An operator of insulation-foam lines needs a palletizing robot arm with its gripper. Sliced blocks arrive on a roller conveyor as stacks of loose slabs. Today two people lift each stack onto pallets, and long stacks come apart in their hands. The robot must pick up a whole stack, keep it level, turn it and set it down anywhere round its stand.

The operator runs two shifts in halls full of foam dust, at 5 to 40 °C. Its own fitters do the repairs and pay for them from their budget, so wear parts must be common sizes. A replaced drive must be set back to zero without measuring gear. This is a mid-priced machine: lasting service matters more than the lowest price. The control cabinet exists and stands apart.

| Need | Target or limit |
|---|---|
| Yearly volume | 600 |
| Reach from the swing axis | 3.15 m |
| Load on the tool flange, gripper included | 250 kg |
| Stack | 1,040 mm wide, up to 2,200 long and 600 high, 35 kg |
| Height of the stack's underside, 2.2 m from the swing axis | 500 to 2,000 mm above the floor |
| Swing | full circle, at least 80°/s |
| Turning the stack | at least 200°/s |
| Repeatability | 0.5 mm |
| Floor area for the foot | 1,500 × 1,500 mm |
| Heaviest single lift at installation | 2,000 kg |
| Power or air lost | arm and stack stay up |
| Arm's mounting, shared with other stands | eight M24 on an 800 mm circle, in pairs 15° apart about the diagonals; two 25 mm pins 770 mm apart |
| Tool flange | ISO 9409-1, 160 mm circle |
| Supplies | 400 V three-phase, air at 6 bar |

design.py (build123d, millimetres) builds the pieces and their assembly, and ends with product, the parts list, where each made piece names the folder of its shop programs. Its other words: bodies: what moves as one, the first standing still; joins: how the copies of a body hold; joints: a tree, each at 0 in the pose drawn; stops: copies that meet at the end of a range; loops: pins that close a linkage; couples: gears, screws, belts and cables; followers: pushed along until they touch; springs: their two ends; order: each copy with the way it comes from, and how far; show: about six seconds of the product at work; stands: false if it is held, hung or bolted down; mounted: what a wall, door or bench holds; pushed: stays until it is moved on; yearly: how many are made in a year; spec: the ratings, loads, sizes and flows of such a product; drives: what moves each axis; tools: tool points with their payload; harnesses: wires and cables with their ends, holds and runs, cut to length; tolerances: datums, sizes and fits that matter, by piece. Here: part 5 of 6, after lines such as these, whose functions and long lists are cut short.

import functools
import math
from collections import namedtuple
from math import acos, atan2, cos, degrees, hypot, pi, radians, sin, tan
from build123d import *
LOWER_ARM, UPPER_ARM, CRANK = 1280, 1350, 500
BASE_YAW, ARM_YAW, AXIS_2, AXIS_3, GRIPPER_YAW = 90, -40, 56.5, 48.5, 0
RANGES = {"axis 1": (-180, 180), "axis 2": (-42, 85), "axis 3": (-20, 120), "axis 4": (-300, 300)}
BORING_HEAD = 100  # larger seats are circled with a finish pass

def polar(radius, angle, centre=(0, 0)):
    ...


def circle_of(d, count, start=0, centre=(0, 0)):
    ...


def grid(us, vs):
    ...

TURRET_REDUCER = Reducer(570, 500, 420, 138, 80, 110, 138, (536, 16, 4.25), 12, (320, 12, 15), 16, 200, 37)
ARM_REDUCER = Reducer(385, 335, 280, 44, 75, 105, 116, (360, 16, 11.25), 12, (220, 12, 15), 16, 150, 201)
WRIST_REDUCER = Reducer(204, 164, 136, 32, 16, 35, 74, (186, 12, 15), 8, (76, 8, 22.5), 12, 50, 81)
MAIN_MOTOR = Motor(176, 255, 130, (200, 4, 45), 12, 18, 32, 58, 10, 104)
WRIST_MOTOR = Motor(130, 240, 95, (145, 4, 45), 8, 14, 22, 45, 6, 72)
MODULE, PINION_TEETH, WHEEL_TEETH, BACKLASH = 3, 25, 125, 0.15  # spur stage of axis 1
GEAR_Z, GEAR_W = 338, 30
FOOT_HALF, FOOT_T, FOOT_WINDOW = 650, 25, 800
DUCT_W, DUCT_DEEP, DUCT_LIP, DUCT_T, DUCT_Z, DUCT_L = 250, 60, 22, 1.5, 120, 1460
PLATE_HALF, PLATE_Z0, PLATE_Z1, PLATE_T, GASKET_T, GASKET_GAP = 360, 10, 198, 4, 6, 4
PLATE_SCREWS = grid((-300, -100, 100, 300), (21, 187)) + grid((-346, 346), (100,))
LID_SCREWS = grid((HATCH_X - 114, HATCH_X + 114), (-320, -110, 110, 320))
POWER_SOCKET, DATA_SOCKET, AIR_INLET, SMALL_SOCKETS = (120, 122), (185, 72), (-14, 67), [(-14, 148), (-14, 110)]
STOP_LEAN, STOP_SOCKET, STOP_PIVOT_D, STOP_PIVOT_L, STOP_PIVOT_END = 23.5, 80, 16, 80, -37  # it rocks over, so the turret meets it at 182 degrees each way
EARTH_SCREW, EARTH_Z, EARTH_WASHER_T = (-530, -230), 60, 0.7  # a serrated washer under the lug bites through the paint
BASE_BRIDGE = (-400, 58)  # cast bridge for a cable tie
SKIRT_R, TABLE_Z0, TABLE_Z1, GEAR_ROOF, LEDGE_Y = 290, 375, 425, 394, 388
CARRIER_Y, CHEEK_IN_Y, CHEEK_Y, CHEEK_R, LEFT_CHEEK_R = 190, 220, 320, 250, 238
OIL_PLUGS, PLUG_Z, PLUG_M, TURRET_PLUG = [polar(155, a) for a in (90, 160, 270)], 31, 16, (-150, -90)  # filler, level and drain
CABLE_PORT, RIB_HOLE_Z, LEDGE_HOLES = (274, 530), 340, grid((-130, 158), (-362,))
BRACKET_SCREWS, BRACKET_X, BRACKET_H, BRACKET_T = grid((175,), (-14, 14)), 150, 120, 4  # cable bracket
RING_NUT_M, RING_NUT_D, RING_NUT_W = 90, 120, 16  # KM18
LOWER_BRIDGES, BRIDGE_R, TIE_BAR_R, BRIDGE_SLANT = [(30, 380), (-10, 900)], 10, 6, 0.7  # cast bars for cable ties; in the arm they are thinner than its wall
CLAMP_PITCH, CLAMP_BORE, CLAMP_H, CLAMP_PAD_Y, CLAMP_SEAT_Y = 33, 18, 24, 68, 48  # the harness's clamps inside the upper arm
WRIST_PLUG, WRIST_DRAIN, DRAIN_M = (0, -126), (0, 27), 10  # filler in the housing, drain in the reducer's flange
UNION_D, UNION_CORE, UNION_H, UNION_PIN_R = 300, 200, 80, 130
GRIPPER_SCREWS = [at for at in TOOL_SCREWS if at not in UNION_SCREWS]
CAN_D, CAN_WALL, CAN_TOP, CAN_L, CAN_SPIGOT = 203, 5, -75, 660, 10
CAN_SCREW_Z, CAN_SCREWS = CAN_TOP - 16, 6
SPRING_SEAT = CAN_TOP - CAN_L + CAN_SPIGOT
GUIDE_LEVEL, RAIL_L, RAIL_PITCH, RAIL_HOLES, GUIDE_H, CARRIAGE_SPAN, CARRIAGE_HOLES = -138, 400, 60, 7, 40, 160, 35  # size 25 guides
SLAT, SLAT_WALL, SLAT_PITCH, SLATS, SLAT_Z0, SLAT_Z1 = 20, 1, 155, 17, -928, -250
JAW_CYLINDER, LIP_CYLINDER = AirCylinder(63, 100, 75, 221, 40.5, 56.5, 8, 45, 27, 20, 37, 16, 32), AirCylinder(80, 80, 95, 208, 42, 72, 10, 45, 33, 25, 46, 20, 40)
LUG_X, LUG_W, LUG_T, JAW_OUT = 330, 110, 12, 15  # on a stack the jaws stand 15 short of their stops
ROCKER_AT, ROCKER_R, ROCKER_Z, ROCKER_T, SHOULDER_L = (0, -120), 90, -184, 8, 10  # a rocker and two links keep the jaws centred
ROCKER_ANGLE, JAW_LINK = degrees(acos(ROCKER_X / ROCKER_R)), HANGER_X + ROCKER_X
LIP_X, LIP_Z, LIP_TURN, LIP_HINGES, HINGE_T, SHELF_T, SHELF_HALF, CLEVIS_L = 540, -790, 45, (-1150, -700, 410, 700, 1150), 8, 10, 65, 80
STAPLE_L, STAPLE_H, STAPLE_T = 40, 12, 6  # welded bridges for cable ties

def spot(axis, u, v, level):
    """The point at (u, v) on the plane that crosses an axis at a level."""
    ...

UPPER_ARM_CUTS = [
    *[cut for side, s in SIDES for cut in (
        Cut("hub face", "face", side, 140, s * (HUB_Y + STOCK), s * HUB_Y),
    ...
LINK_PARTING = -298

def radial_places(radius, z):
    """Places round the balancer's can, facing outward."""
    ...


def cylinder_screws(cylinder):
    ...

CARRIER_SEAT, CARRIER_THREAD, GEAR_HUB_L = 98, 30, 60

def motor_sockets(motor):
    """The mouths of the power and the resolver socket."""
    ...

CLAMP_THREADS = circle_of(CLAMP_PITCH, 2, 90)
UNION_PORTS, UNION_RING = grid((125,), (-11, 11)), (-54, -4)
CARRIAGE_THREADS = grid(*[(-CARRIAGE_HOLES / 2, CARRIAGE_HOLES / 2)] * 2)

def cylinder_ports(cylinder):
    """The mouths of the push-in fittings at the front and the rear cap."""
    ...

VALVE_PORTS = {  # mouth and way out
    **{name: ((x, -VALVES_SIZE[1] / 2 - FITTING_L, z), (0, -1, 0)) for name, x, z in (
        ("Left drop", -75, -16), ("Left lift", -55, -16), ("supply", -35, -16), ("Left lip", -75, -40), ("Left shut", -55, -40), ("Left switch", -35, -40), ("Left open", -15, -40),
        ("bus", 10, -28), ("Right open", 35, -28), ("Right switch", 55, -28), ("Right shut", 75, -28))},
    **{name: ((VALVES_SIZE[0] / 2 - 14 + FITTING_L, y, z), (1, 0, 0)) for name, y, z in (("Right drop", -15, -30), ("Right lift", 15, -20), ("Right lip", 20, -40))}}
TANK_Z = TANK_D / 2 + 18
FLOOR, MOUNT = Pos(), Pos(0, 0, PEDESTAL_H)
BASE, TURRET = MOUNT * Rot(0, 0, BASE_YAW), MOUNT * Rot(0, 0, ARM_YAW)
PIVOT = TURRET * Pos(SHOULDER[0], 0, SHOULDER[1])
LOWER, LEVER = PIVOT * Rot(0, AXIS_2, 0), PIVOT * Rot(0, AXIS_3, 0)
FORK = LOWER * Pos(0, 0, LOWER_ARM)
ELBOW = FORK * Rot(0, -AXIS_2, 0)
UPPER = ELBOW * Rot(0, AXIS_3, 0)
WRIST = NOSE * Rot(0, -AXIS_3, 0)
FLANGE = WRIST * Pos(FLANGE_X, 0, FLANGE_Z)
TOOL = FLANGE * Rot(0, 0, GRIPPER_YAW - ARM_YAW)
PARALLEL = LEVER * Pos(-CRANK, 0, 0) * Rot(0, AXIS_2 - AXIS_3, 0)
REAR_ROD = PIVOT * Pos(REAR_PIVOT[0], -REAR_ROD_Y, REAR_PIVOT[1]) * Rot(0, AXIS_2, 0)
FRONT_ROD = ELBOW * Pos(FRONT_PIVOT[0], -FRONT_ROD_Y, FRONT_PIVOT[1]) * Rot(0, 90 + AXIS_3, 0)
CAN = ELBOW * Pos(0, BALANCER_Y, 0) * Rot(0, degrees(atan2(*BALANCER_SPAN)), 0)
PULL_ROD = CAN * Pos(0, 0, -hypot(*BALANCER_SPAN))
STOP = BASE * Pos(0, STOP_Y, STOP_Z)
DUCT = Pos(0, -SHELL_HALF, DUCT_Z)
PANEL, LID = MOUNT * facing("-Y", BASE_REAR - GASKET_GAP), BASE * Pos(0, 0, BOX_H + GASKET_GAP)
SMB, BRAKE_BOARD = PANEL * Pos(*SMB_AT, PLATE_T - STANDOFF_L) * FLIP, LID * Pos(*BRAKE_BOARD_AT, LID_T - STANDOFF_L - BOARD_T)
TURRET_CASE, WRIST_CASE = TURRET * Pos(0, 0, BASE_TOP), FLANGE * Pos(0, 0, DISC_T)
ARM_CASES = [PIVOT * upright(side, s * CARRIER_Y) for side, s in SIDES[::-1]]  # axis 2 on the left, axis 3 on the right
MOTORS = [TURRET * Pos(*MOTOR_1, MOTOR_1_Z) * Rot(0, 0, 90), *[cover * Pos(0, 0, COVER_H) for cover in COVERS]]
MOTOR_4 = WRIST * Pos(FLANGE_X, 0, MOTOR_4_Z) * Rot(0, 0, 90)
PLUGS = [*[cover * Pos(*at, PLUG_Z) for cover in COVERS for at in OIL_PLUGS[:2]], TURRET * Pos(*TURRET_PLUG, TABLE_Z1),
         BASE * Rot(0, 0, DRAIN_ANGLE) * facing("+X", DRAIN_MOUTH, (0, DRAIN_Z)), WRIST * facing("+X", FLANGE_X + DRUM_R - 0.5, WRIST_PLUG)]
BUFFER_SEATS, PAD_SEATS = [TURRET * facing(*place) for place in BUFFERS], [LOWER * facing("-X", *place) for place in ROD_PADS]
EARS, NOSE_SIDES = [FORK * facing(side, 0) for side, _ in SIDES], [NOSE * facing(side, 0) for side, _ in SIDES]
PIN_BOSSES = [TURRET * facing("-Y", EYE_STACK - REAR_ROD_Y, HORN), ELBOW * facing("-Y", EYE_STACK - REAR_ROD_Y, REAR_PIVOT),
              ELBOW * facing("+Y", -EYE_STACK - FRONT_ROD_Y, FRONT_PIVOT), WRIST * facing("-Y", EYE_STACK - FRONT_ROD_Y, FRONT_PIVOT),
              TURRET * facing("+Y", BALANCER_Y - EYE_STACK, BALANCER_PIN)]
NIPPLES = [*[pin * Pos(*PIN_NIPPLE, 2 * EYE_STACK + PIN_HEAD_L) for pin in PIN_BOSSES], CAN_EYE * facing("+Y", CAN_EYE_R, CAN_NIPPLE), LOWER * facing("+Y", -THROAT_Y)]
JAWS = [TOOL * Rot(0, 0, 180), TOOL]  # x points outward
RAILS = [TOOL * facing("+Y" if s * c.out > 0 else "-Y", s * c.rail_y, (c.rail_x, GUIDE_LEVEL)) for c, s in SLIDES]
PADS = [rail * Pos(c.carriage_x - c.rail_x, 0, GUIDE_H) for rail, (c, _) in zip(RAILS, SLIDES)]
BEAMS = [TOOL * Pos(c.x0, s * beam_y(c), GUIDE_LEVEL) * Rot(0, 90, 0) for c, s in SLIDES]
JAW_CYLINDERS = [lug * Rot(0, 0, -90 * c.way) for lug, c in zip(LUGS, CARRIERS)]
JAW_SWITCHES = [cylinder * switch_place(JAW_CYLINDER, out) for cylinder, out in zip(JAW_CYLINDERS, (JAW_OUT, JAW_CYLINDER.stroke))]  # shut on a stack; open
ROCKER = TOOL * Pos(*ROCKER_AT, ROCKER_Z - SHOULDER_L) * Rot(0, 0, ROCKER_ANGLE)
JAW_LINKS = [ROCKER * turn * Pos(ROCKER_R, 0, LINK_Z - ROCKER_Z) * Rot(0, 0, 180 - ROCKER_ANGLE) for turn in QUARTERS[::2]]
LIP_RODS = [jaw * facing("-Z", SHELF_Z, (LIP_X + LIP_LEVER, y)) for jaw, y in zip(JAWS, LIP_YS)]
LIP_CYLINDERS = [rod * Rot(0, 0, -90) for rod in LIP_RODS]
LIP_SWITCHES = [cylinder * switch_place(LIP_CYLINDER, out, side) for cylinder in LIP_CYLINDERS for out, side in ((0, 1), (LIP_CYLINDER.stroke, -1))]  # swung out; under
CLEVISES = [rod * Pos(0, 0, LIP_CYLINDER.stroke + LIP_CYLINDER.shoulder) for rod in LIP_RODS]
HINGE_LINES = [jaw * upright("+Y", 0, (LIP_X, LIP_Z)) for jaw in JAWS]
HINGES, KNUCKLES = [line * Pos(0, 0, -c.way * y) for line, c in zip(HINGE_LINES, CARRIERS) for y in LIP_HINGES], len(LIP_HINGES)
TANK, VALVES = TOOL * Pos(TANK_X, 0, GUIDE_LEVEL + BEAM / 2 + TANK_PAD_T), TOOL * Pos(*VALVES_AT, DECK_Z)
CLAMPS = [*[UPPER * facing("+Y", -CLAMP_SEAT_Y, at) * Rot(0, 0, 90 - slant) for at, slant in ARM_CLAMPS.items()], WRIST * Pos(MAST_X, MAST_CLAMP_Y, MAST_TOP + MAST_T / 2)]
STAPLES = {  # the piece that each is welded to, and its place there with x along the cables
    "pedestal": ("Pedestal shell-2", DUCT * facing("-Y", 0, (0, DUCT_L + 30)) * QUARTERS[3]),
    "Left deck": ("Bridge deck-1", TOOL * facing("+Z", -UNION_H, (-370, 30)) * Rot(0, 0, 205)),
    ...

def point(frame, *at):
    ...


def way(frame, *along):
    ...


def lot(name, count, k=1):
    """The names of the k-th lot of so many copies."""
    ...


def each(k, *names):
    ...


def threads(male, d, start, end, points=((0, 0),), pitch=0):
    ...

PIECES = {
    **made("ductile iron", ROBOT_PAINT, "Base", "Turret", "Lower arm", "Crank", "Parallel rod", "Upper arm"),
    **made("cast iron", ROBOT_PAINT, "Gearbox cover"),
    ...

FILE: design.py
THREADS = {
    "Main rotor": threads(False, 8, -MAIN_MOTOR.shaft_l, 24 - MAIN_MOTOR.shaft_l),
    "Wrist rotor": threads(False, 8, -WRIST_MOTOR.shaft_l, 24 - WRIST_MOTOR.shaft_l),
    "Turret reducer carrier": threads(False, TURRET_REDUCER.carrier_m, 0, CARRIER_THREAD, circle_of(*TURRET_REDUCER.carrier_ring)),
    "Wrist reducer carrier": threads(False, WRIST_REDUCER.carrier_m, 0, CARRIER_THREAD, circle_of(*WRIST_REDUCER.carrier_ring)),
    "Wrist reducer case": [{"male": False, "d": DRAIN_M, "pitch": 1, "from": [WRIST_REDUCER.flange / 2, *WRIST_DRAIN], "to": [WRIST_REDUCER.flange / 2 - 11, *WRIST_DRAIN]}],
    "Buffer": threads(True, 10, 0, -16), "Low buffer": threads(True, 10, 0, -16), "Base bolt": threads(True, 24, -30, -90),
    "Rod pad": threads(True, 8, 0, -10), "Grease nipple": threads(True, 6, 0, -5.5), "Vent plug": threads(True, 12, 0, -10),
    **dict.fromkeys(("Oil plug", "Oil coupling"), threads(True, PLUG_M, 0, -12, pitch=1.5)), "Wrist drain plug": threads(True, DRAIN_M, 0, -8, pitch=1),
    "Ring nut": threads(False, RING_NUT_M, 0, RING_NUT_W, pitch=2), "Bearing nut": threads(False, 50, 0, 11, pitch=1.5),
    **dict.fromkeys(("Hinge screw", "Rocker screw"), threads(True, 10, -10, -22)), "Clevis": threads(False, 20, 0, 40, pitch=1.5),
    "Data socket": threads(True, 20, 0, -16, pitch=1.5), "Air inlet": threads(True, 20, 0, -16, pitch=1.5),
    **dict.fromkeys(("User socket", "Brake socket"), threads(True, 16, 0, -16, pitch=1.5)),
    "Large lock nut": threads(False, 20, 0, 4, pitch=1.5), "Small lock nut": threads(False, 16, 0, 3, pitch=1.5),
    "Cable clamp": threads(False, 8, 0, 20, CLAMP_THREADS), "Guide carriage": threads(False, 6, GUIDE_H, GUIDE_H - 8, CARRIAGE_THREADS),
    **{f"{name} cylinder": threads(False, c.m, 0, -17, cylinder_screws(c)) for name, c in (("Jaw", JAW_CYLINDER), ("Lip", LIP_CYLINDER))},
    **{f"{name} piston rod": threads(True, c.thread, c.shoulder, c.shoulder + c.thread_l, pitch=1.5) for name, c in (("Jaw", JAW_CYLINDER), ("Lip", LIP_CYLINDER))},
}
BARE_PARTS = {**dict.fromkeys(("Main rotor", "Wrist rotor", "Main brake", "Wrist brake", "Centre gear", "Arm input gear", "Wrist input gear", "Jaw piston rod", "Lip piston rod"), "steel"),
              **dict.fromkeys(("Main resolver", "Wrist resolver"), "copper"), **dict.fromkeys(("Jaw switch", "Lip switch"), "black plastic")}
for key, values in (("threads", THREADS), ("finish", BARE_PARTS)):
    for piece_name, value in values.items():
        PIECES[piece_name][key] = value


# ---------------------------------------------------------------- what moves as one, and what joins it
def pivot_pin(k):
    return [*each(k, "Rod pin", "Pin screw", "Grease nipple"), *lot("Thrust washer", 2, k)]


def fork_pin(k):
    return each(k, "Fork pin", "Fork bush", "Fork screw", "Lock screw", "Rod bearing inner")


def reducer_shell(name, k=1):
    return [*each(k, f"{name} reducer case", f"{name} reducer seal"), *lot(f"{name} reducer bearing", 2, k)]


def stator(name, k=1):
    return each(k, f"{name} motor", f"{name} brake", f"{name} resolver")


HANDS = ((1, "Left"), (2, "Right"))
BRIDGE = dict(zip(STAPLES, lot("Tie bridge", len(STAPLES))))
DECK_BRIDGES = [BRIDGE[f"{hand} deck"] for _, hand in HANDS]


def jaw_welds(k, hand):
    beams, hangers, tubes, cross = lot(f"{hand} beam", 2), lot("Hanger", 2, k), lot("Jaw tube", 4, k), f"{hand} cross tube-1"
    return [*[(beam, other) for n, beam in enumerate(beams, 2 * k - 1) for other in (cross, *each(n, "Carriage pad", "Hanger"), *lot("Beam cap", 2, n))],
            *grid(hangers, lot(f"{hand} brace", 2) + tubes[:3]), *grid(tubes, lot("Jaw post", 2, k) + lot("Jaw slat", SLATS, k)),
            *grid(tubes[2:3], lot("Hinge lug", KNUCKLES, k)), *grid([f"Cylinder shelf-{k}"], [tubes[2], hangers[0]]), *grid([cross], each(k, "Pull plate", "Link pad")),
            *grid(["Tank pad-1"] * (hand == "Left"), [*beams, cross])]


BUFFER_COPIES = lot("Low buffer", 2) + lot("Buffer", 2)
BODIES = {
    "frame": ["Pedestal foot-1"],
    "stop pin": ["Stop pin-1"],
    "turret": [*each(1, "Turret", "Turret O-ring", "Cable guide", "Centre tube", "Cable bracket"), *BUFFER_COPIES, *lot("Oil coupling", 2), *reducer_shell("Turret"), *lot("Turret case screw", 16),
               *lot("Guide washer", 4), *lot("Guide screw", 4), *lot("Bracket screw", 2), *lot("Oil plug", 5), *stator("Main", 1), *stator("Main", 2), *stator("Main", 3),
               *lot("Motor O-ring", 3), *lot("Motor screw", 12), *reducer_shell("Arm", 1), *reducer_shell("Arm", 2), *lot("Case O-ring", 2),
               *lot("Arm case screw", 32), *lot("Gearbox cover", 2), *lot("Cover O-ring", 2), *lot("Cover screw", 32), *pivot_pin(1), *pivot_pin(5)],
    "lower arm": [*each(1, "Lower arm", "Arm reducer carrier", "Carrier O-ring", "Crank bearing outer", "Crank seal", "Tie rod", "Elbow spacer", "Balancer spacer", "Balancer bearing inner"),
                  *lot("Arm carrier screw", 12), *lot("Elbow bearing cone", 4), "Grease nipple-7",
                  *[copy for k in (1, 2) for copy in each(k, "Rod pad", "Elbow journal", "Ring nut", "Elbow cap", "Bearing nut", "Tie rod nut")]],
    "crank": [*each(1, "Crank", "Crank journal", "Crank bearing inner"), "Arm reducer carrier-2", "Carrier O-ring-2", *lot("Arm carrier screw", 12, 2), *fork_pin(1)],
    "parallel rod": ["Parallel rod-1", *lot("Rod bearing outer", 2), *lot("Rod seal", 4)],
    "upper arm": ["Upper arm-1", *lot("Elbow bearing cup", 2), *lot("Elbow seal", 2), *lot("Wrist bearing cup", 2), *lot("Wrist seal", 2), *fork_pin(2),
                  *lot("Spacer seal", 2), *lot("Cable clamp", 2), *lot("Arm clamp screw", 4)],
    "link": [*each(1, "Levelling link", "Link seal", "Link cap"), *lot("Elbow bearing cup", 2, 2), *pivot_pin(2), *pivot_pin(3)],
    "rear rod": ["Rear rod tube-1", *lot("Small eye", 2), *lot("Needle bearing", 4)],
    "front rod": ["Front rod tube-1", *lot("Large eye", 2), *lot("Needle bearing", 4, 2)],
    "balancer": [*each(1, "Balancer can", "Can bottom", "Guide bush", "Can head", "Can eye", "Balancer bearing outer", "Spring guide", "Outer spring", "Inner spring"),
                 *lot("Can screw", CAN_SCREWS), *lot("Vent plug", 2), *each(2, "Link seal", "Link cap"), "Grease nipple-6"],
    "pull rod": [*each(1, "Pull rod", "Piston", "Wear ring", "Rod plug", "Cross pin"), "Small eye-3", *lot("Needle bearing", 2, 5)],
    "wrist": [*each(1, "Tilt housing", "Wrist shaft", "Wrist shim", "Wrist bush", "Wrist screw", "Wrist O-ring", "Wrist motor O-ring", "Cable mast", "Union stator", "Torque pin"),
              *lot("Wrist bearing cone", 2), *reducer_shell("Wrist"), *lot("Wrist case screw", 12), *stator("Wrist"), *lot("Wrist motor screw", 4), *pivot_pin(4),
              *lot("Mast screw", 2), "Cable clamp-3", *lot("Mast clamp screw", 2), "Oil plug-7", *each(1, "Wrist set screw", "Wrist drain plug")],
    "gripper": [*each(1, "Turning disc", "Wrist reducer carrier", "Union rotor", "Tool pin", "Disc pin", "Deck pin", "Bridge deck", "Valve terminal", "Rocker post", "Rocker screw"),
                *lot("Disc screw", 8), *lot("Tool screw", len(GRIPPER_SCREWS)),
                *lot("Bar screw", 10), *lot("Guide rail", 4), *lot("Rail screw", 4 * RAIL_HOLES), *lot("Jaw cylinder screw", 8), *DECK_BRIDGES,
                *[copy for k in (1, 2) for copy in each(k, "Bridge truss", "Bridge rib", "Cylinder lug", "Rail bar", "Jaw cylinder", "Jaw switch", "Valve screw", "Union screw", "Truss hub", "Hub screw")]],
    "rocker": ["Jaw rocker-1", "Rocker bush-1", "Rocker screw-2", "Rocker screw-4"],
    "centre gear": ["Centre gear-1"],
    "rotor 1": each(1, "Main rotor", "Pinion", "Pinion washer", "Pinion screw"),
    **{f"rotor {k + 1}": [f"Main rotor-{k + 1}", *each(k, "Arm input gear", "Arm input screw")] for k in (1, 2)},
    "rotor 4": each(1, "Wrist rotor", "Wrist input gear", "Wrist input screw"),
}
for k, hand in HANDS:
    BODIES[f"{hand.lower()} jaw"] = [*dict.fromkeys(copy for pair in jaw_welds(k, hand) for copy in pair), *lot("Guide carriage", 4, k), *lot("Carriage screw", 16, k),
                                     *each(k, "Jaw piston rod", "Rod extension", "Extension screw", "Lip cylinder"), *lot("Lip cylinder screw", 4, k), BRIDGE[f"{hand} beam"], BRIDGE[f"{hand} hanger"],
                                     *lot("Lip switch", 2, k), *lot("Carriage shim", 2, k), f"Rocker screw-{2 * k + 1}"]
    BODIES[f"{hand.lower()} link"] = [f"Jaw link-{k}", f"Rocker bush-{2 * k}", f"Rocker bush-{2 * k + 1}"]
    BODIES[f"{hand.lower()} lip rod"] = each(k, "Lip piston rod", "Clevis", "Clevis pin", "Clevis clip")
    BODIES[f"{hand.lower()} lip"] = [*each(k, "Lip bar", "Lip lever"), *lot("Lip knuckle", KNUCKLES, k), *lot("Hinge screw", KNUCKLES, k)]
BODIES["left jaw"] += ["Air tank-1", *lot("Tank screw", 4)]

SHELLS = lot("Pedestal shell", 2)
WELDS = [*grid(("Pedestal foot-1", "Pedestal top-1"), SHELLS), SHELLS, *zip(sorted(SHELLS * 2), lot("Pedestal gusset", 4)),
         *grid(["Pedestal foot-1"], lot("Pedestal gusset", 4)), *[(on, BRIDGE[name]) for name, (on, _) in STAPLES.items()],
         *grid(["Rear rod tube-1"], lot("Small eye", 2)), *grid(["Front rod tube-1"], lot("Large eye", 2)),
         ("Base lid-1", "Button guard-1"), *grid(["Balancer can-1", "Spring guide-1"], ["Can bottom-1"]), ("Can head-1", "Can eye-1"), ("Pull rod-1", "Piston-1"), ("Rod plug-1", "Small eye-3"),
         *grid(["Bridge deck-1"], lot("Bridge truss", 2) + lot("Bridge rib", 2) + lot("Cylinder lug", 2) + ["Rocker post-1"]), *grid(lot("Bridge truss", 2), lot("Bridge rib", 2)),
         *[pair for k, hand in HANDS for pair in jaw_welds(k, hand) + grid([f"Lip bar-{k}"], [f"Lip lever-{k}", *lot("Lip knuckle", KNUCKLES, k)])]]
PRESSED = {  # dowels, spring pins, standoffs, seals and bushes are sold over size, and are drawn at their nominal size
    "Pedestal top-1": lot("Locating pin", 2), "Connector plate-1": lot("Plate standoff", 4), "Base lid-1": lot("Lid standoff", 4),
    "Base-1": ["Stop pivot-1", "Guide seal-1"], "Turret-1": ["Centre tube-1"], "Lower arm-1": ["Crank bearing outer-1", "Crank seal-1", *lot("Elbow journal", 2)],
    "Crank-1": each(1, "Crank journal", "Fork pin", "Fork bush"), "Crank journal-1": ["Crank bearing inner-1"],
    "Parallel rod-1": lot("Rod bearing outer", 2) + lot("Rod seal", 4),
    "Upper arm-1": lot("Elbow bearing cup", 2) + lot("Elbow seal", 2) + lot("Wrist bearing cup", 2) + lot("Wrist seal", 2) + lot("Spacer seal", 2) + each(2, "Fork pin", "Fork bush"),
    "Levelling link-1": [*lot("Elbow bearing cup", 2, 2), "Link seal-1", "Link cap-1"], "Wrist shaft-1": lot("Wrist bearing cone", 2),
    "Elbow journal-1": [*each(1, "Elbow cap", "Elbow bearing cone"), *lot("Elbow bearing cone", 2, 2)], "Elbow journal-2": [*each(2, "Elbow cap", "Elbow bearing cone"), "Balancer bearing inner-1"],
    **{f"Fork pin-{k}": [f"Rod bearing inner-{k}"] for k in (1, 2)},
    **{eye: lot("Needle bearing", 2, k) for k, eye in enumerate([*lot("Small eye", 2), *lot("Large eye", 2), "Small eye-3"], 1)},
    "Can bottom-1": ["Guide bush-1"], "Can eye-1": ["Balancer bearing outer-1", "Link seal-2", "Link cap-2"], "Cross pin-1": ["Pull rod-1", "Rod plug-1"],
    "Tilt housing-1": each(1, "Torque pin", "Wrist shaft", "Wrist bush"), "Turning disc-1": ["Tool pin-1", "Disc pin-1"], "Bridge deck-1": ["Deck pin-1"],
    "Jaw rocker-1": ["Rocker bush-1"], **{link: bushes for link, *bushes in (BODIES["left link"], BODIES["right link"])},
}
JOINS = [*[[a, b, "weld"] for a, b in WELDS], *[[copy, seat, "press"] for seat, copies in PRESSED.items() for copy in copies],
         ["Wear ring-1", "Piston-1", "snap"], *[[boot, "Base lid-1", "snap"] for boot in lot("Button boot", 4)], *[[*each(k, "Clevis clip", "Clevis pin"), "snap"] for k, _ in HANDS]]


# ---------------------------------------------------------------- joints
def hinge(name, on, moves, frame, along=(0, 1, 0), **more):
    return {"name": name, "type": "hinge", "on": on, "moves": moves, "at": point(frame), "axis": way(frame, *along), **more}


def slide(name, on, frame, **more):
    return {"name": name, "type": "slide", "on": on, "moves": name, "at": point(frame), "axis": way(frame, 0, 0, 1), **more}

def loop(first, second, frame, along=(0, 1, 0)):
    return {"between": [first, second], "at": point(frame), "axis": way(frame, *along)}


UP, DOWN = (0, 0, 1), (0, 0, -1)
POSE = {"axis 1": ARM_YAW - BASE_YAW, "axis 2": AXIS_2, "axis 3": AXIS_3, "axis 4": GRIPPER_YAW - ARM_YAW}
TRAVEL = {axis: [end - POSE[axis] for end in ends] for axis, ends in RANGES.items()}
MIDWAY = {axis: sum(ends) / 2 for axis, ends in TRAVEL.items()}  # the controller keeps the two arms between 20 and 160 degrees apart
JOINTS = [
    hinge("axis 1", "frame", "turret", TURRET_CASE, UP, range=TRAVEL["axis 1"]),
    hinge("axis 2", "turret", "lower arm", PIVOT * Pos(0, CARRIER_Y, 0), range=TRAVEL["axis 2"], after={"axis 3": MIDWAY["axis 2"] + AXIS_2 - AXIS_3}),
    hinge("axis 3", "turret", "crank", PIVOT * Pos(0, -CARRIER_Y, 0), range=TRAVEL["axis 3"], after={"axis 2": MIDWAY["axis 3"] + AXIS_3 - AXIS_2}),
    hinge("elbow", "lower arm", "upper arm", ELBOW), hinge("parallel rod", "crank", "parallel rod", PARALLEL),
    hinge("link", "lower arm", "link", ELBOW * Pos(0, LINK_PARTING, 0)), hinge("rear rod", "turret", "rear rod", REAR_ROD),
    hinge("wrist", "upper arm", "wrist", WRIST), hinge("front rod", "link", "front rod", FRONT_ROD),
    hinge("balancer", "lower arm", "balancer", CAN), slide("pull rod", "balancer", CAN * Pos(0, 0, SPRING_SEAT)),
    hinge("axis 4", "wrist", "gripper", WRIST_CASE, UP, range=TRAVEL["axis 4"]),
    hinge("stop pin", "frame", "stop pin", STOP, range=[-2 * STOP_LEAN, 0]),
    hinge("rocker", "gripper", "rocker", ROCKER * Pos(0, 0, SHOULDER_L / 2), UP),
    hinge("centre gear", "turret", "centre gear", TURRET * Pos(0, 0, GEAR_Z), UP),
    *[hinge(f"rotor {k}", "turret", f"rotor {k}", motor, UP) for k, motor in enumerate(MOTORS, 1)], hinge("rotor 4", "wrist", "rotor 4", MOTOR_4, UP),
]
LOOPS = [loop("parallel rod", "upper arm", UPPER * Pos(-CRANK, 0, 0)), loop("rear rod", "link", REAR_ROD * Pos(0, 0, LOWER_ARM)),
         loop("front rod", "wrist", FRONT_ROD * Pos(0, 0, UPPER_ARM)), loop("pull rod", "turret", PULL_ROD)]
COUPLES = [
    {"follows": "centre gear", "drive": "axis 1", "ratio": TURRET_REDUCER.ratio, "between": ["Centre gear-1", "Turret reducer carrier-1"], "unit": True},
    {"follows": "rotor 1", "drive": "centre gear", "ratio": -WHEEL_TEETH / PINION_TEETH, "between": ["Pinion-1", "Centre gear-1"]},
    *[{"follows": f"rotor {k + 1}", "drive": f"axis {k + 1}", "ratio": sense * ARM_REDUCER.ratio, "between": each(k, "Arm input gear", "Arm reducer carrier"), "unit": True} for k, sense in ((1, 1), (2, -1))],
    {"follows": "rotor 4", "drive": "axis 4", "ratio": WRIST_REDUCER.ratio, "between": ["Wrist input gear-1", "Wrist reducer carrier-1"], "unit": True},
]
# The rated torque is the root mean square over a cycle; the top speed lasts a second, in the motor's short-time range.
DRIVES = [{"joint": f"axis {k}", "by": each(k, "Main motor", "Main rotor"), "rated": rated, "peak": peak, "speed": 95, "brake": True}
          for k, rated, peak in ((1, 4500, 11000), (2, 5300, 13500), (3, 5300, 13500))]
DRIVES.append({"joint": "axis 4", "by": ["Wrist motor-1", "Wrist rotor-1"], "rated": 700, "peak": 2000, "speed": 240, "brake": True})
STOPS = [{"joint": "stop pin", "at": end, "between": ["Stop pin-1", "Base-1"]} for end in (-2 * STOP_LEAN, 0)]


def pull(cylinder, bar):
    return round(pi / 4 * (cylinder.bore ** 2 - cylinder.rod ** 2) * bar / 10)


def air_drive(joint, name, k, newtons):
    return {"joint": joint, "by": each(k, f"{name} cylinder", f"{name} piston rod"), "rated": newtons, "peak": newtons, "speed": 200}


# The rocker makes one axis of the two jaws. It is rated with one cylinder's pull, with which the left jaw squeezes; Jaw cylinder-2 pulls the right jaw as hard.
# The lips swing under the stack once it is lifted, and out before it is set down.
JAW_BAR, LIP_BAR = 6, 2
JAW_TRAVEL, LIP_TRAVEL = [-JAW_OUT, JAW_CYLINDER.stroke - JAW_OUT], [-LIP_CYLINDER.stroke, 0]
DRIVES.append(air_drive("left jaw", "Jaw", 1, pull(JAW_CYLINDER, JAW_BAR)))
for k, hand in HANDS:
    jaw_body, rod_body, lip_body, link_body = (f"{hand.lower()} {name}" for name in ("jaw", "lip rod", "lip", "link"))
    link_frame = JAW_LINKS[k - 1] * Pos(0, 0, SHOULDER_L / 2)
    JOINTS += [slide(jaw_body, "gripper", JAW_CYLINDERS[k - 1], range=JAW_TRAVEL), slide(rod_body, jaw_body, LIP_RODS[k - 1], range=LIP_TRAVEL),
               hinge(lip_body, jaw_body, lip_body, HINGES[KNUCKLES * k - 3], UP), hinge(link_body, "rocker", link_body, link_frame, UP)]
    LOOPS += [loop(link_body, jaw_body, link_frame * Pos(JAW_LINK, 0), UP),
              {**loop(lip_body, rod_body, CLEVISES[k - 1] * Pos(0, 0, CLEVIS_L)), "type": "slot", "along": way(HINGE_LINES[k - 1], *polar(1, LIP_TURN / 2), 0)}]
    DRIVES.append(air_drive(rod_body, "Lip", k, pull(LIP_CYLINDER, LIP_BAR)))
    for joint, name, ends in ((jaw_body, "Jaw", JAW_TRAVEL), (rod_body, "Lip", LIP_TRAVEL)):
        STOPS += [{"joint": joint, "at": end, "between": each(k, f"{name} piston rod", f"{name} cylinder")} for end in ends]


# ---------------------------------------------------------------- order of assembly
def put(copies, frame, travel, along=UP):
    return {"put": [copies] if isinstance(copies, str) else copies, "from": way(frame, *along), "travel": travel}


def group(name, first, *steps):
    return {"group": name, "steps": [{"put": [first] if isinstance(first, str) else first}, *steps]}


def motor_steps(name, k, frame, ring, gearing, screws):
    """The gear goes on the shaft at the bench; then the motor is offered up and screwed on."""
    return [group(f"{name} motor {k}", [*stator(name, k), f"{name} rotor-{k}"], *[put(copy, frame, 130, DOWN) for copy in (ring, *gearing)]),
            put(f"@{name} motor {k}", frame, 300), put(screws, frame, 300)]


def pin_steps(k):
    return [put(copy, PIN_BOSSES[k - 1], 100) for copy in (f"Thrust washer-{2 * k}", *each(k, "Rod pin", "Pin screw", "Grease nipple"))]


def needle_steps(k):
    return [put(copy, PIN_BOSSES[k - 1], 50) for copy in lot("Needle bearing", 2, k)]


def rod_steps(name, eyes, frame, pins, along):
    return [group(name, f"{name} tube-1", put(eyes[0], frame, 30, DOWN), put(eyes[1], frame, 30), *needle_steps(pins[0]), *needle_steps(pins[1])),
            *[put(f"Thrust washer-{2 * k - 1}", PIN_BOSSES[k - 1], 30) for k in pins], put(f"@{name}", frame, 150, along), *pin_steps(pins[0]), *pin_steps(pins[1])]


def arm_drive_steps(k):
    case = ARM_CASES[k - 1]
    return [group(f"arm reducer {k}", [*reducer_shell("Arm", k), f"Arm reducer carrier-{k}"], put(each(k, "Case O-ring", "Carrier O-ring"), case, 100, DOWN)), put(f"@arm reducer {k}", case, 200),
            put(lot("Arm case screw", 16, k) + lot("Arm carrier screw", 12, k), case, 200),
            group(f"cover {k}", f"Gearbox cover-{k}", put(f"Cover O-ring-{k}", case, 20, DOWN)), put(f"@cover {k}", case, 100),
            put(lot("Cover screw", 16, k) + lot("Oil plug", 2, k) + [f"Oil coupling-{k}"], case, 100),
            *motor_steps("Main", k + 1, case, f"Motor O-ring-{k + 1}", each(k, "Arm input gear", "Arm input screw"), lot("Motor screw", 4, k + 1))]


def jaw_steps(k, hand):
    jaw, outward, inward, line = JAWS[k - 1], (1, 0, 0), (-1, 0, 0), HINGE_LINES[k - 1]
    steps = [put(f"Pull plate-{k}", jaw, 30, inward), put(f"Link pad-{k}", jaw, 30, DOWN)]
    for m, n in enumerate((2 * k - 1, 2 * k)):
        steps += [put(f"{hand} beam-{m + 1}", TOOL, 50, (0, 2 * m - 1, 0)), put(f"Carriage pad-{n}", PADS[n - 1], 30, DOWN), put(f"Hanger-{n}", jaw, 50, DOWN),
                  put(f"Beam cap-{2 * n - 1}", BEAMS[n - 1], 30, DOWN), put(f"Beam cap-{2 * n}", BEAMS[n - 1], 30)]
    steps += [put(lot(f"{hand} brace", 2), jaw, 150, outward), put(lot("Jaw tube", 4, k), jaw, 50, inward),
              put(f"Jaw post-{2 * k - 1}", jaw, 80, (0, -1, 0)), put(f"Jaw post-{2 * k}", jaw, 80, (0, 1, 0)), put(lot("Jaw slat", SLATS, k), jaw, 50, inward),
              put(f"Cylinder shelf-{k}", jaw, 200, outward), put(lot("Hinge lug", KNUCKLES, k), jaw, 80, inward), *[put("Tank pad-1", jaw, 30)] * (hand == "Left"),
              put(BRIDGE[f"{hand} beam"], jaw, 30), put(BRIDGE[f"{hand} hanger"], jaw, 30, outward),
              group(f"{hand} lip", f"Lip bar-{k}", put([*lot("Lip knuckle", KNUCKLES, k), f"Lip lever-{k}"], jaw, 60, outward)),
              put(f"@{hand} lip", jaw, 300, outward), put(lot("Hinge screw", KNUCKLES, k), line, 30, DOWN), put(f"Clevis-{k}", jaw, 60, outward),
              put(f"Clevis pin-{k}", line, 50, DOWN), put(f"Clevis clip-{k}", line, 20),
              put([*each(k, "Lip cylinder", "Lip piston rod"), *lot("Lip switch", 2, k)], jaw, 200), put(lot("Lip cylinder screw", 4, k), jaw, 200, DOWN)]  # the rod is turned into the clevis
    return [group(f"{hand} jaw", f"{hand} cross tube-1", *steps),
            {"put": each(k, "Jaw cylinder", "Jaw piston rod", "Jaw switch"), "path": [way(jaw, -100, 0, 0), way(jaw, 0, 0, -150)]},
            put([*lot("Jaw cylinder screw", 4, k), f"Rod extension-{k}"], jaw, 60, outward), put(f"@{hand} jaw", jaw, 900, outward),
            put(lot("Carriage shim", 2, k), jaw, 80, DOWN), *[put(lot("Carriage screw", 8, n), PADS[n - 1], 110) for n in (2 * k - 1, 2 * k)], put(f"Extension screw-{k}", jaw, 150, outward)]


def rocker_steps(plate):
    bushes = PRESSED[plate]
    return [group(plate.lower(), plate, put(bushes, TOOL, 20, DOWN)), put("@" + plate.lower(), TOOL, 30, DOWN), put([bush.replace("bush", "screw") for bush in bushes], TOOL, 40, DOWN)]


ORDER = [  # grease goes into the bearings as they are fitted, and oil into the four gear rooms at the end
    {"put": ["Pedestal foot-1"]}, put(SHELLS[0], PANEL, 200, DOWN), put(SHELLS[1], PANEL, 200), put(lot("Pedestal gusset", 4), FLOOR, 100),
    put("Pedestal top-1", FLOOR, 100), put(BRIDGE["pedestal"], PANEL, 30), put(lot("Locating pin", 2), FLOOR, 50),
    group("foot of the robot", "Turret-1",
          group("turret reducer", [*reducer_shell("Turret"), "Turret reducer carrier-1", "Centre gear-1"], put("Turret O-ring-1", FLOOR, 100), put("Base O-ring-1", FLOOR, 20, DOWN)),
          *[put(copies, FLOOR, 300, DOWN) for copies in ("@turret reducer", lot("Turret case screw", 16))],
          group("base", "Base-1", put(["Stop pin-1", "Guide seal-1"], FLOOR, 130), put("Stop pivot-1", STOP, 100, (0, 1, 0)), put("Oil plug-6", PLUGS[5], 30)),
          put("@base", FLOOR, 300, DOWN), put(lot("Turret carrier screw", 12), FLOOR, 250, DOWN)),
    put("@foot of the robot", FLOOR, 100),
    *[{"put": lot(name, 4, k), "path": [[0, 0, 150], way(BASE, 250, s * 500, 0)]} for name in ("Base washer", "Base bolt") for k, s in ((1, 1), (2, -1))],
    put("Centre tube-1", FLOOR, 300), put("Cable guide-1", FLOOR, 300),
    put([*lot("Guide washer", 4), "Cable bracket-1", "Oil plug-5"], FLOOR, 50), put(lot("Guide screw", 4) + lot("Bracket screw", 2), FLOOR, 50),
    *motor_steps("Main", 1, FLOOR, "Motor O-ring-1", each(1, "Pinion", "Pinion washer", "Pinion screw"), lot("Motor screw", 4)),
    group("lower arm", "Lower arm-1",
          put("Crank bearing outer-1", ARM_CASES[1], 80), put("Crank seal-1", ARM_CASES[1], 30),
          put("Grease nipple-7", NIPPLES[6], 20), put(lot("Rod pad", 2), PAD_SEATS[0], 30),
          group("crank", "Crank-1", put("Crank journal-1", ARM_CASES[1], 120), put("Crank bearing inner-1", ARM_CASES[1], 30, DOWN)), put("@crank", ARM_CASES[1], 80)),
    put("@lower arm", PIVOT * Rot(0, 45, 0), 700), *arm_drive_steps(1), *arm_drive_steps(2), *[put(copy, seat, 20) for copy, seat in zip(BUFFER_COPIES, BUFFER_SEATS)],
    group("upper arm", "Upper arm-1", *[put(f"Spacer seal-{k}", EARS[k - 1], 60) for k in (1, 2)], put("Elbow spacer-1", EARS[0], 200),
          *[put(each(k, *names), EARS[k - 1], 60) for k in (1, 2) for names in (["Elbow bearing cup"], ["Elbow seal"], ["Wrist bearing cup", "Wrist bearing cone"], ["Wrist seal"])]),
    *[group(f"journal {k}", f"Elbow journal-{k}", put(f"Elbow bearing cone-{k}", EARS[k - 1], 30, DOWN)) for k in (1, 2)],  # under the press, the journal standing on its far end
    put("@upper arm", LOWER, 300), *[put(f"@journal {k}", EARS[k - 1], 260) for k in (1, 2)], put("Tie rod-1", EARS[0], 750),
    *[put(copy, EARS[k - 1], 200) for k in (1, 2) for copy in each(k, "Tie rod nut", "Ring nut", "Elbow cap")],
    group("parallel rod", "Parallel rod-1", *[put(each(k, "Rod bearing outer", "Rod bearing inner"), EARS[0], 60) for k in (1, 2)],
          *[put([f"Rod seal-{k}", f"Rod seal-{k + 2}"], EARS[k - 1], 30) for k in (1, 2)]),
    put("@parallel rod", LEVER, 200, (-1, 0, 0)), put(lot("Fork pin", 2), EARS[0], 120), put(lot("Fork bush", 2), EARS[1], 70), put(lot("Fork screw", 2), EARS[1], 60),
    put(lot("Lock screw", 2), EARS[0], 30),
    group("link", "Levelling link-1", put(each(3, "Elbow bearing cup", "Elbow bearing cone"), EARS[1], 60), put("Link seal-1", EARS[1], 30),
          put(each(4, "Elbow bearing cup", "Elbow bearing cone"), EARS[0], 60)),
    put("@link", EARS[0], 150), put("Bearing nut-1", EARS[0], 60), put("Link cap-1", EARS[0], 50),  # the nut sets the link's two bearings
    group("balancer", "Balancer can-1", group("can bottom", "Can bottom-1", put("Spring guide-1", CAN, 40)), put("@can bottom", CAN, 300, DOWN),
          put("Guide bush-1", CAN, 60, DOWN), put(["Outer spring-1", "Inner spring-1"], CAN, 700),
          group("piston", "Pull rod-1", put("Piston-1", CAN, 50), put("Wear ring-1", CAN, 20)), put("@piston", CAN, 1050),  # under a press, until the head is screwed in
          group("can head", "Can head-1", put("Can eye-1", CAN, 30), put(["Balancer bearing outer-1", "Balancer bearing inner-1"], EARS[1], 60),
                put("Link seal-2", EARS[0], 30), put("Grease nipple-6", CAN, 20)), put("@can head", CAN, 60),
          *[put(screw, CAN * place, 40) for screw, place in zip(lot("Can screw", CAN_SCREWS), radial_places(CAN_D / 2, CAN_SCREW_Z))],
          group("lower eye", "Rod plug-1", put("Small eye-3", CAN, 30, DOWN), *needle_steps(5)), put("@lower eye", CAN, 80, DOWN), put("Cross pin-1", CAN, 90, (1, 0, 0))),
    put(["Balancer spacer-1", "Thrust washer-9"], EARS[1], 100), put("@balancer", EARS[1], 150), *pin_steps(5),  # hung with the arm upright, and the jack screws in
    put("Bearing nut-2", EARS[1], 60), put("Link cap-2", EARS[1], 50), put(lot("Vent plug", 2), CAN, 30),
    group("wrist", "Tilt housing-1",
          group("wrist reducer", [*reducer_shell("Wrist"), "Wrist reducer carrier-1"], put("Wrist O-ring-1", FLOOR, 60)),
          group("disc", "Turning disc-1", put("Disc pin-1", FLOOR, 30)),
          *[put(copies, FLOOR, 150, DOWN) for copies in ("@wrist reducer", lot("Wrist case screw", 12), "@disc", [*lot("Disc screw", 8), "Tool pin-1", "Torque pin-1"])],
          *motor_steps("Wrist", 1, FLOOR, "Wrist motor O-ring-1", ["Wrist input gear-1", "Wrist input screw-1"], lot("Wrist motor screw", 4)),
          put(["Oil plug-7", "Wrist drain plug-1"], PLUGS[-1], 30), put("Cable mast-1", EARS[1], 200), put(lot("Mast screw", 2), EARS[1], 40)),
    put("@wrist", UPPER, 200, (1, 0, 0)), put("Wrist shaft-1", EARS[0], 290), *[put(copy, EARS[1], 110) for copy in each(1, "Wrist shim", "Wrist bush", "Wrist screw")],
    put("Wrist set screw-1", FLOOR, 40),
    *rod_steps("Rear rod", lot("Small eye", 2), REAR_ROD, (1, 2), (0, -1, 0)), *rod_steps("Front rod", lot("Large eye", 2), FRONT_ROD, (3, 4), (-1, 0, 0)),
    group("connector plate", "Connector plate-1", put([*lot("Plate standoff", 4), *each(1, "User socket", "Brake socket", "Power socket", "Data socket", "Air inlet")], PANEL, 40),
          put(lot("Socket screw", 4), PANEL, 40), put([*lot("Large lock nut", 2), *lot("Small lock nut", 2), "Measurement board-1"], SMB, 40), put(lot("Measurement board screw", 4), SMB, 30)),
    put("Plate gasket-1", PANEL, 30), put(lot("Plate spacer", len(PLATE_SCREWS)), PANEL, 30), put("Earth lock washer-1", FLOOR, 200), put("Earth screw-1", FLOOR, 200),
    {"put": ["Cable clamp-1"], "path": [way(UPPER, 0, 28, 0), way(UPPER, 190, 0, -31), way(UPPER, 0, 120, 0)]},
    {"put": ["Cable clamp-2"], "path": [way(UPPER, 0, 28, 0), way(UPPER, 97, 0, -15), way(UPPER, 0, 0, 120)]},
    put(lot("Arm clamp screw", 4), EARS[0], 50), put("Cable clamp-3", FLOOR, 50), put(lot("Mast clamp screw", 2), FLOOR, 30, DOWN),
    put("@connector plate", PANEL, 80), put(lot("Plate screw", len(PLATE_SCREWS)), PANEL, 30),
    group("lid", "Base lid-1", put("Button guard-1", LID, 30), put(lot("Lid standoff", 4) + lot("Button boot", 4), LID, 30),
          put("Brake release board-1", LID, 30, DOWN), put(lot("Brake board screw", 4), LID, 30, DOWN)),
    put("Lid gasket-1", LID, 30), put(lot("Lid spacer", len(LID_SCREWS)), LID, 30), put("@lid", LID, 40), put(lot("Lid screw", len(LID_SCREWS)), LID, 30),
    group("gripper", "Bridge deck-1", put(lot("Bridge rib", 2) + DECK_BRIDGES, TOOL, 50), put([*lot("Cylinder lug", 2), "Rocker post-1"], TOOL, 50, DOWN),
          put("Bridge truss-1", TOOL, 50, (0, -1, 0)), put("Bridge truss-2", TOOL, 50, (0, 1, 0)), put("Deck pin-1", TOOL, 30),
          *[put(lot(name, 2), TOOL, 30, (0, -1, 0)) for name in ("Truss hub", "Hub screw")],
          put([*lot("Rail bar", 2), "Valve terminal-1"], TOOL, 100, DOWN), put(lot("Bar screw", 10), TOOL, 150), put(lot("Valve screw", 2), TOOL, 80, DOWN),
          *[put(copies, rail, 60) for n, rail in enumerate(RAILS, 1) for copies in (f"Guide rail-{n}", lot("Rail screw", RAIL_HOLES, n))],
          *[put(lot("Guide carriage", 4, k), JAWS[k - 1], RAIL_L, (1, 0, 0)) for k, _ in HANDS],
          *jaw_steps(*HANDS[0]), *jaw_steps(*HANDS[1]), put("Air tank-1", TOOL, 50), put(lot("Tank screw", 4), TOOL, 150)),
    put(["Union rotor-1", "Union stator-1"], TOOL, 60, DOWN), put(lot("Union screw", 2), TOOL, 120, DOWN), put("@gripper", TOOL, 150, DOWN),
    put(lot("Tool screw", len(GRIPPER_SCREWS)), TOOL, 200, DOWN), *[step for plate in ("Jaw rocker-1", *lot("Jaw link", 2)) for step in rocker_steps(plate)],
    put("Cable duct-1", PANEL, 100), put(lot("Duct bolt", 4), PANEL, 80), put("Duct cover-1", PANEL, 50),
    put(lot("Duct screw", 2), FLOOR, 30, (-1, 0, 0)), put(lot("Duct screw", 2, 2), FLOOR, 30, (1, 0, 0)),
]


# ---------------------------------------------------------------- wiring
# Supply rails, all from the controller's cabinet, which also holds the stop circuit, a fuse for each rail, and the four drives with their overload trips:
#   400 V, three phases a motor, 11 A over a cycle for axes 1 to 3 and 6 A for axis 4: power socket, then single screened cores, which bear the twist of axis 1, to each motor's M17 plug.
#   Earth: a core to each motor's case, and one to the power socket's housing, which bonds the connector plate, and on to the base's earth screw.
#   24 V, 3 A, for the brakes: brake socket, brake release board, then one pair to each M17 plug. The stop circuit drops RELEASE.
#   24 V, 0.15 A, and RS-422: data socket, measurement board, then one screened cable to each motor's M12 plug, for its resolver and its PTC.
#   24 V, 0.3 A, and CAN for the gripper: user socket, slip ring, valve terminal, which also reads the six reed switches.
#   Air at 6 bar: inlet, rotary union, tank, valve terminal, cylinders.
def end(copy, by, frame, at, out, **more):
    return {"on": copy, "by": by, "at": point(frame, *at), "out": way(frame, *out), **more}


def tie(copy, frame, at, along):
    return {**breakout(frame, at, along), "tie": copy}


def bridge_tie(name, d):
    """A bundle of this diameter, tied to a welded bridge."""
    return tie(BRIDGE[name], STAPLES[name][1], (0, 0, STAPLE_H + d / 2), FORWARD)


def covered(cover, *via):
    return {"via": via, "cover": cover}


def breakout(frame, at, along, **more):
    return {"at": point(frame, *at), "along": way(frame, *along), **more}


def cable(kind, start, finish, nets, colours, amps, first=None, second=None):
    """Cores in the order of the nets; pins count from 1 at an end that doesn't list them."""
    pins = [[str(pin) for pin in given or range(1, len(nets) + 1)] for given in (first, second)]
    return {"kind": kind, "from": start, "to": finish, "cores": [[*core, 0 if core[0].startswith("PE") else amps] for core in zip(nets, *pins, colours)]}


def hose(start, finish):
    return {"kind": "black PU hose 8x6", "d": 8, "from": start, "to": finish}


AXES = (1, 2, 3, 4)
PHASE_COLOURS, CORE_COLOURS = ["brown", "black", "grey", "green-yellow"], ["white", "brown", "green", "yellow", "grey", "pink", "blue", "red"]
LINK_NETS, BRAKE_NETS, BUS_NETS = ["+24V_IN", "TXP", "RXP", "GND", "TXN", "RXN"], ["+24V", "RELEASE", "GND", "GND"], ["TOOL24V", "TOOL0V", "CANH", "CANL"]
CAN_PINS, SWITCH_PINS = (2, 3, 4, 5), (1, 4)  # M12 to CiA 303-1, whose pin 1 is the screen's; M8 to IEC 60947-5-2
PHASES = {k: [f"{phase}{k}" for phase in ("U", "V", "W", "PE")] for k in AXES}
FORWARD, LEFTWARD, RIGHTWARD, SOCKET_BACK, SOCKET_FRONT = (1, 0, 0), (0, 1, 0), (0, -1, 0), PLATE_T - 16, PLATE_T + 16

ARM_ENDS = {
    "power": end("Power socket-1", "ferrule", PANEL, (*POWER_SOCKET, PLATE_T - 18), DOWN,
                 pins={str(n): point(PANEL * Pos(*POWER_SOCKET), *at, PLATE_T - 18) for n, at in enumerate(grid((-12, -4, 4, 12), (-18, -6, 6, 18)), 1)}),
    "bus": end("User socket-1", "solder", PANEL, (*SMALL_SOCKETS[0], SOCKET_BACK), DOWN), "air": end("Air inlet-1", "fitting", PANEL, (*AIR_INLET, SOCKET_BACK), DOWN),
    "brakes": {"board": "Brake release board-1", "ref": "J2"},
    "slip ring": end("Union stator-1", "M12 4", FLANGE, (*UNION_PORTS[0], UNION_RING[1]), UP), "union": end("Union stator-1", "fitting", FLANGE, (*UNION_PORTS[1], UNION_RING[1]), UP)}
ARM_CABLES = [cable("4x0.25 screened robot cable", "bus", "slip ring", BUS_NETS, CORE_COLOURS, 0.3, CAN_PINS), hose("air", "union")]
for k, motor_frame in zip(AXES, [*MOTORS, MOTOR_4]):
    motor_copy, sockets = (f"Main motor-{k}", motor_sockets(MAIN_MOTOR)) if k < 4 else ("Wrist motor-1", motor_sockets(WRIST_MOTOR))
    angled = {"exit": way(motor_frame, *DOWN)} if k in (2, 3) else {}
    ARM_ENDS.update({f"motor {k}": end(motor_copy, "M17 7", motor_frame, sockets[0], RIGHTWARD, **angled), f"resolver {k}": end(motor_copy, "M12 8", motor_frame, sockets[1], RIGHTWARD, **angled),
                     f"input {k}": {"board": "Measurement board-1", "ref": f"J{k + 1}", "keyed": "numbered sleeves and stepped lengths"}})
    ARM_CABLES += [*[cable(f"1x{2.5 if k < 4 else 1} screened robot cable", "power", f"motor {k}", [net], [colour], 11 if k < 4 else 6, [4 * k - 4 + n], [n])
                     for n, (net, colour) in enumerate(zip(PHASES[k], PHASE_COLOURS), 1)],
                   cable("2x0.5 robot cable", "brakes", f"motor {k}", [f"BRAKE{k}", "GND"], CORE_COLOURS, 0.75, (k, k + 4), (5, 6)),
                   cable("8x0.14 screened robot cable", f"input {k}", f"resolver {k}", ["EXCP", f"SIN{k}", f"COS{k}", f"PTC{k}", "EXCN", "MID", "MID", "GND"], CORE_COLOURS, 0.02)]

HARNESSES = [
    {"name": "Arm", "after": "Plate gasket-1", "ends": ARM_ENDS, "cables": ARM_CABLES,
     "holds": {"inputs": breakout(BASE, (-590, 160, 72), (1, -0.6, 0)),
               "base": tie("Base-1", BASE, (BASE_BRIDGE[0], 0, BASE_BRIDGE[1] + 18), FORWARD),
               "turret": tie("Cable bracket-1", TURRET, (BRACKET_X - 15, 0, TABLE_Z1 + BRACKET_H + BRACKET_T / 2 + 17.5), FORWARD),
               "fork 1": breakout(MOTORS[0], (0, -255, 222), LEFTWARD, body="turret"),
               **{f"fork {k}": breakout(MOTORS[k - 1], (0, -122, 110), UP, body="turret") for k in (2, 3)},
               **{f"lower {n}": tie("Lower arm-1", LOWER, (x + TIE_BAR_R + 10, 0, z), UP) for n, (x, z) in enumerate(LOWER_BRIDGES, 1)},
               **{name: {"by": f"Cable clamp-{n}", **breakout(CLAMPS[n - 1], (0, 0, CLAMP_H), FORWARD)} for n, name in enumerate(("upper 1", "upper 2", "mast"), 1)},
               "fork 4": breakout(CLAMPS[2], (36, 0, CLAMP_H), FORWARD, body="wrist"), "conduit": breakout(FLANGE, (140, 0, 95), (-0.35, 0, -1), body="wrist")},
     "runs": [*[[f"input {k}", length, "inputs"] for k, length in zip(AXES, (125, 110, 100, 100))], ["bus", 365, "base"], ["air", 355, "base"],
              *[covered("ties", name, length, "base") for name, length in (("inputs", 265), ("power", 370), ("brakes", 300))],
              ["base", 1045, point(BASE, -120, 0, 35), point(BASE, 0, 0, 140), point(BASE, 0, 0, 450), point(TURRET, 45, 0, 550), "turret"],  # loose cores, with 0.3 m on the axis
              covered("braid", "turret", 365, point(TURRET, 240, 90, 590), "fork 1"),
              *[covered("braid", "turret", 620, point(TURRET, CABLE_PORT[0], s * 300, CABLE_PORT[1]), f"fork {k}") for k, s in ((2, 1), (3, -1))],
              *[covered("braid", f"fork {k}", length, f"motor {k}") for k, length in zip(AXES, (105, 112, 112))], *[[f"fork {k}", 120, f"resolver {k}"] for k in AXES[:3]],
              covered("braid", "fork 4", 215, point(WRIST, 445, 5, 170), "motor 4"), ["fork 4", 215, point(WRIST, 445, 5, 170), "resolver 4"],
              covered("braid", "turret", 775, point(PIVOT, 0, 20, -60), "lower 1", 530, "lower 2", 820, point(FORK, 75, 0, -60), "upper 1", 845, point(UPPER, 520, -20, 100),
                      "upper 2", 720, point(UPPER, 1215, 0, 90), point(WRIST, 50, 0, 75), point(WRIST, 150, 0, 115), "mast"),
              covered("braid", "mast", 36, "fork 4"), covered("conduit 23", "fork 4", 465, point(WRIST, 455, -20, 120), "conduit"), ["conduit", 63, "slip ring"], ["conduit", 105, "union"]]},
    {"name": "Earth", "after": "Earth screw-1",
     "ends": {"socket": end("Power socket-1", "ferrule", PANEL * Pos(*POWER_SOCKET), (0, 28, PLATE_T - 18), DOWN),
              "base": end("Earth screw-1", "ring M6", BASE, (*EARTH_SCREW, EARTH_Z + EARTH_WASHER_T), (-1, 0, 0), row=UP)},
     "runs": [["socket", 270, "base"]], "wires": [["PE", "socket.PE", "base.1", "2.5 mm2 green-yellow"]]},
    {"name": "Data link", "after": "Measurement board screw-4",
     "ends": {"socket": end("Data socket-1", "solder", PANEL, (*DATA_SOCKET, SOCKET_BACK), DOWN), "board": {"board": "Measurement board-1", "ref": "J1", "keyed": "by its length"}},
     "runs": [["socket", 410, "board"]], "cables": [cable("6x0.25 screened cable", "socket", "board", LINK_NETS, CORE_COLOURS, 0.15)]},
    {"name": "Brake supply", "after": "Lid gasket-1",
     "ends": {"socket": end("Brake socket-1", "solder", PANEL, (*SMALL_SOCKETS[1], SOCKET_BACK), DOWN), "board": {"board": "Brake release board-1", "ref": "J1"}},
     "runs": [["socket", 340, "board"]], "cables": [cable("4x0.5 cable", "socket", "board", BRAKE_NETS, CORE_COLOURS, 3)]},
    {"name": "Floor cables", "after": "Duct bolt-4",
     "ends": {"power": end("Power socket-1", "heavy-duty", PANEL, (*POWER_SOCKET, PLATE_T + 28), UP, row=FORWARD, exit=DOWN, amps=16),
              "data": end("Data socket-1", "M23 12", PANEL, (*DATA_SOCKET, SOCKET_FRONT), UP), "air": end("Air inlet-1", "fitting", PANEL, (*AIR_INLET, SOCKET_FRONT), UP),
              "bus": end("User socket-1", "M12 5", PANEL, (*SMALL_SOCKETS[0], SOCKET_FRONT), UP, keyed="A-coded"),
              "brakes": end("Brake socket-1", "M12 4", PANEL, (*SMALL_SOCKETS[1], SOCKET_FRONT), UP, keyed="T-coded"),
              "cabinet": {"by": "open", "at": (0, -FOOT_HALF - 60, FOOT_T + 15), "out": LEFTWARD}},
     "holds": {"fan": breakout(PANEL, (120, -110, 20), (-0.3, -0.7, -0.7)), "duct": bridge_tie("pedestal", 28)},
     "runs": [*[[name, length, "fan"] for name, length in (("power", 225), ("data", 260), ("air", 260), ("bus", 345), ("brakes", 310))],
              covered("grey ties", "fan", 340, "duct", 1715, *[point(DUCT, 0, -DUCT_DEEP / 2, z) for z in (1100, 750, 400, 40)], "cabinet")],
     "cables": [cable("17x2.5 screened cable", "power", "cabinet", [*[net for k in AXES for net in PHASES[k]], "PE"], [*PHASE_COLOURS * 4, "green-yellow"], 11, [*range(1, 17), "PE"]), hose("air", "cabinet"),
                cable("6x0.25 screened cable", "data", "cabinet", LINK_NETS, CORE_COLOURS, 0.15, second=range(18, 24)),
                cable("4x0.25 screened cable", "bus", "cabinet", BUS_NETS, CORE_COLOURS, 0.3, CAN_PINS, range(24, 28)),
                cable("4x0.5 cable", "brakes", "cabinet", BRAKE_NETS, CORE_COLOURS, 3, second=range(28, 32))]},
]


def switch_lead(copy, frame):
    return end(copy, "lead", frame, (0, 2.5, 0), LEFTWARD)


def valve_port(n, by="fitting"):
    return end("Valve terminal-1", by, VALVES, *VALVE_PORTS[n])


HARNESSES.append({"name": "Valve bus", "ends": {"ring": end("Union rotor-1", "M12 4", TOOL, (20, 10, -UNION_H), DOWN), "valves": valve_port("bus", "M12 5")},
                  "runs": [["ring", 235, "valves"]], "cables": [cable("4x0.25 screened cable", "ring", "valves", BUS_NETS, CORE_COLOURS, 0.3, second=CAN_PINS)]})
for (k, hand), (*lengths, lead) in zip(HANDS, ((475, 325, 360), (200, 165, 185))):
    cylinder_frame = JAW_CYLINDERS[k - 1]
    HARNESSES += [{"name": f"{hand} jaw {job}", "runs": [["valve", length, "port"]], "cables": [hose("valve", "port")],
                   "ends": {"valve": valve_port(f"{hand} {job}"), "port": end(f"Jaw cylinder-{k}", "fitting", cylinder_frame, port, LEFTWARD)}}
                  for job, port, length in zip(("shut", "open"), cylinder_ports(JAW_CYLINDER), lengths)]
    HARNESSES.append({"name": f"{hand} switch", "runs": [["switch", lead, "input"]], "cables": [cable("2x0.14 cable", "switch", "input", ["TOOL24V", f"JAW{k}"], CORE_COLOURS, 0.01, second=SWITCH_PINS)],
                      "ends": {"switch": switch_lead(f"Jaw switch-{k}", JAW_SWITCHES[k - 1]),
                               "input": {**valve_port(f"{hand} switch", "M8 3"), "keyed": "by its length"}}})

def lip_hoses(k, hand, d, gather, window, arch, bow, valves, trunk, ports):
    """Two hoses and the switches' leads rise through the deck, cross to the sliding carrier, and loop round its end to the lip's cylinder. The last three are cut lengths."""
    jobs, switches = ("drop", "lift"), {"out": 2 * k - 1, "under": 2 * k}
    return {"name": f"{hand} lip",
            "cables": [*[hose(f"valve {job}", job) for job in jobs],
                       *[cable("2x0.14 robot cable", name, "valve lip", ["TOOL24V", f"LIP{n}"], CORE_COLOURS, 0.01, second=(1, 2 + 2 * (n % 2))) for name, n in switches.items()]],
            "holds": {"gather": breakout(TOOL, *gather, body="gripper"), **{place: bridge_tie(f"{hand} {place}", d) for place in ("deck", "beam", "hanger")}},
            "ends": {**{f"valve {job}": valve_port(f"{hand} {job}") for job in jobs}, "valve lip": {**valve_port(f"{hand} lip", "M12 4"), "keyed": "by its length"},
                     **{name: switch_lead(f"Lip switch-{n}", LIP_SWITCHES[n - 1]) for name, n in switches.items()},
                     **{job: end(f"Lip cylinder-{k}", "fitting", LIP_CYLINDERS[k - 1], (x, y - 7, z - 9), DOWN) for job, (x, y, z) in zip(jobs, cylinder_ports(LIP_CYLINDER))}},
            "runs": [*[[f"valve {job}", length, "gather"] for job, length in zip((*jobs, "lip"), valves)], *[["hanger", length, name] for name, length in zip((*jobs, *switches), ports)],
                     covered("spiral", "gather", trunk[0], point(TOOL, *window), "deck", trunk[1], *[point(TOOL, *at) for at in arch],
                             "beam", trunk[2], *[point(TOOL, *at) for at in bow], "hanger")]}


LEFT_HOSES = lip_hoses(*HANDS[0], 22, ((-140, 130, -115), (-1, 0, 0)), (-255, 90, -86), [], [(-780, 235, -78), (-850, 220, -170), (-820, 60, -320)],
                       (240, 265, 220), (270, 440, 865), (535, 345, 435, 520))
LEFT_HOSES["ends"].update({"union": end("Union rotor-1", "fitting", TOOL, (-20, 10, -UNION_H), DOWN), "supply": valve_port("supply"),
                           **{name: end("Air tank-1", "fitting", TANK, (0, 115, TANK_Z + z), LEFTWARD) for name, z in (("tank in", -6), ("tank out", 6))}})
LEFT_HOSES["ends"]["valve lip"]["exit"] = way(TOOL, -1, 0, 0)
LEFT_HOSES["runs"] += [["union", 205, "gather"], ["supply", 285, "gather"], ["beam", 175, "tank in"], ["beam", 180, "tank out"]]
LEFT_HOSES["cables"] += [hose("union", "tank in"), hose("tank out", "supply")]
RIGHT_HOSES = lip_hoses(*HANDS[1], 19, ((340, 160, -114), (0.35, -1, 0)), (415, 15, -86), [(575, -350, 0)], [(815, -440, -170)], (155, 175, 155), (340, 485, 410), (350, 200, 260, 365))
HARNESSES += [LEFT_HOSES, RIGHT_HOSES]


# ---------------------------------------------------------------- tolerances
def toleranced(cuts):
    """Every seat is finished to its band about the size as drawn. The datums are the face round the first seat, and the first bore that is no seal's.

    A bored seat is placed more closely than a circled one, but not in a piece as long as the upper arm.
    """
    seats = [cut for cut in cuts if cut.kind == "seat"]
    mouth, first = seats[0], next(cut for cut in seats if "seal" not in cut.name)
    (u, v), axis, bored = first.at[0], first.side[1], 0.2 if cuts is UPPER_ARM_CUTS else 0.15
    return {"general": "ISO 2768-mK", "datums": [tuple(spot(axis, u + mouth.d / 2 + 4, v, mouth.top)), tuple(spot(axis, u + first.d / 2, v, (first.top + first.bottom) / 2))],
            "features": [{"at": tuple(spot(cut.side[1], *at, (cut.top + cut.bottom) / 2)), "d": cut.d, "size": "JS7" if "bearing" in cut.name else "H7", "ra": 1.6,
                          **({"position": bored if cut.d <= BORING_HEAD else 0.2} if (cut, at) != (first, first.at[0]) else {})} for cut in seats for at in cut.at]}
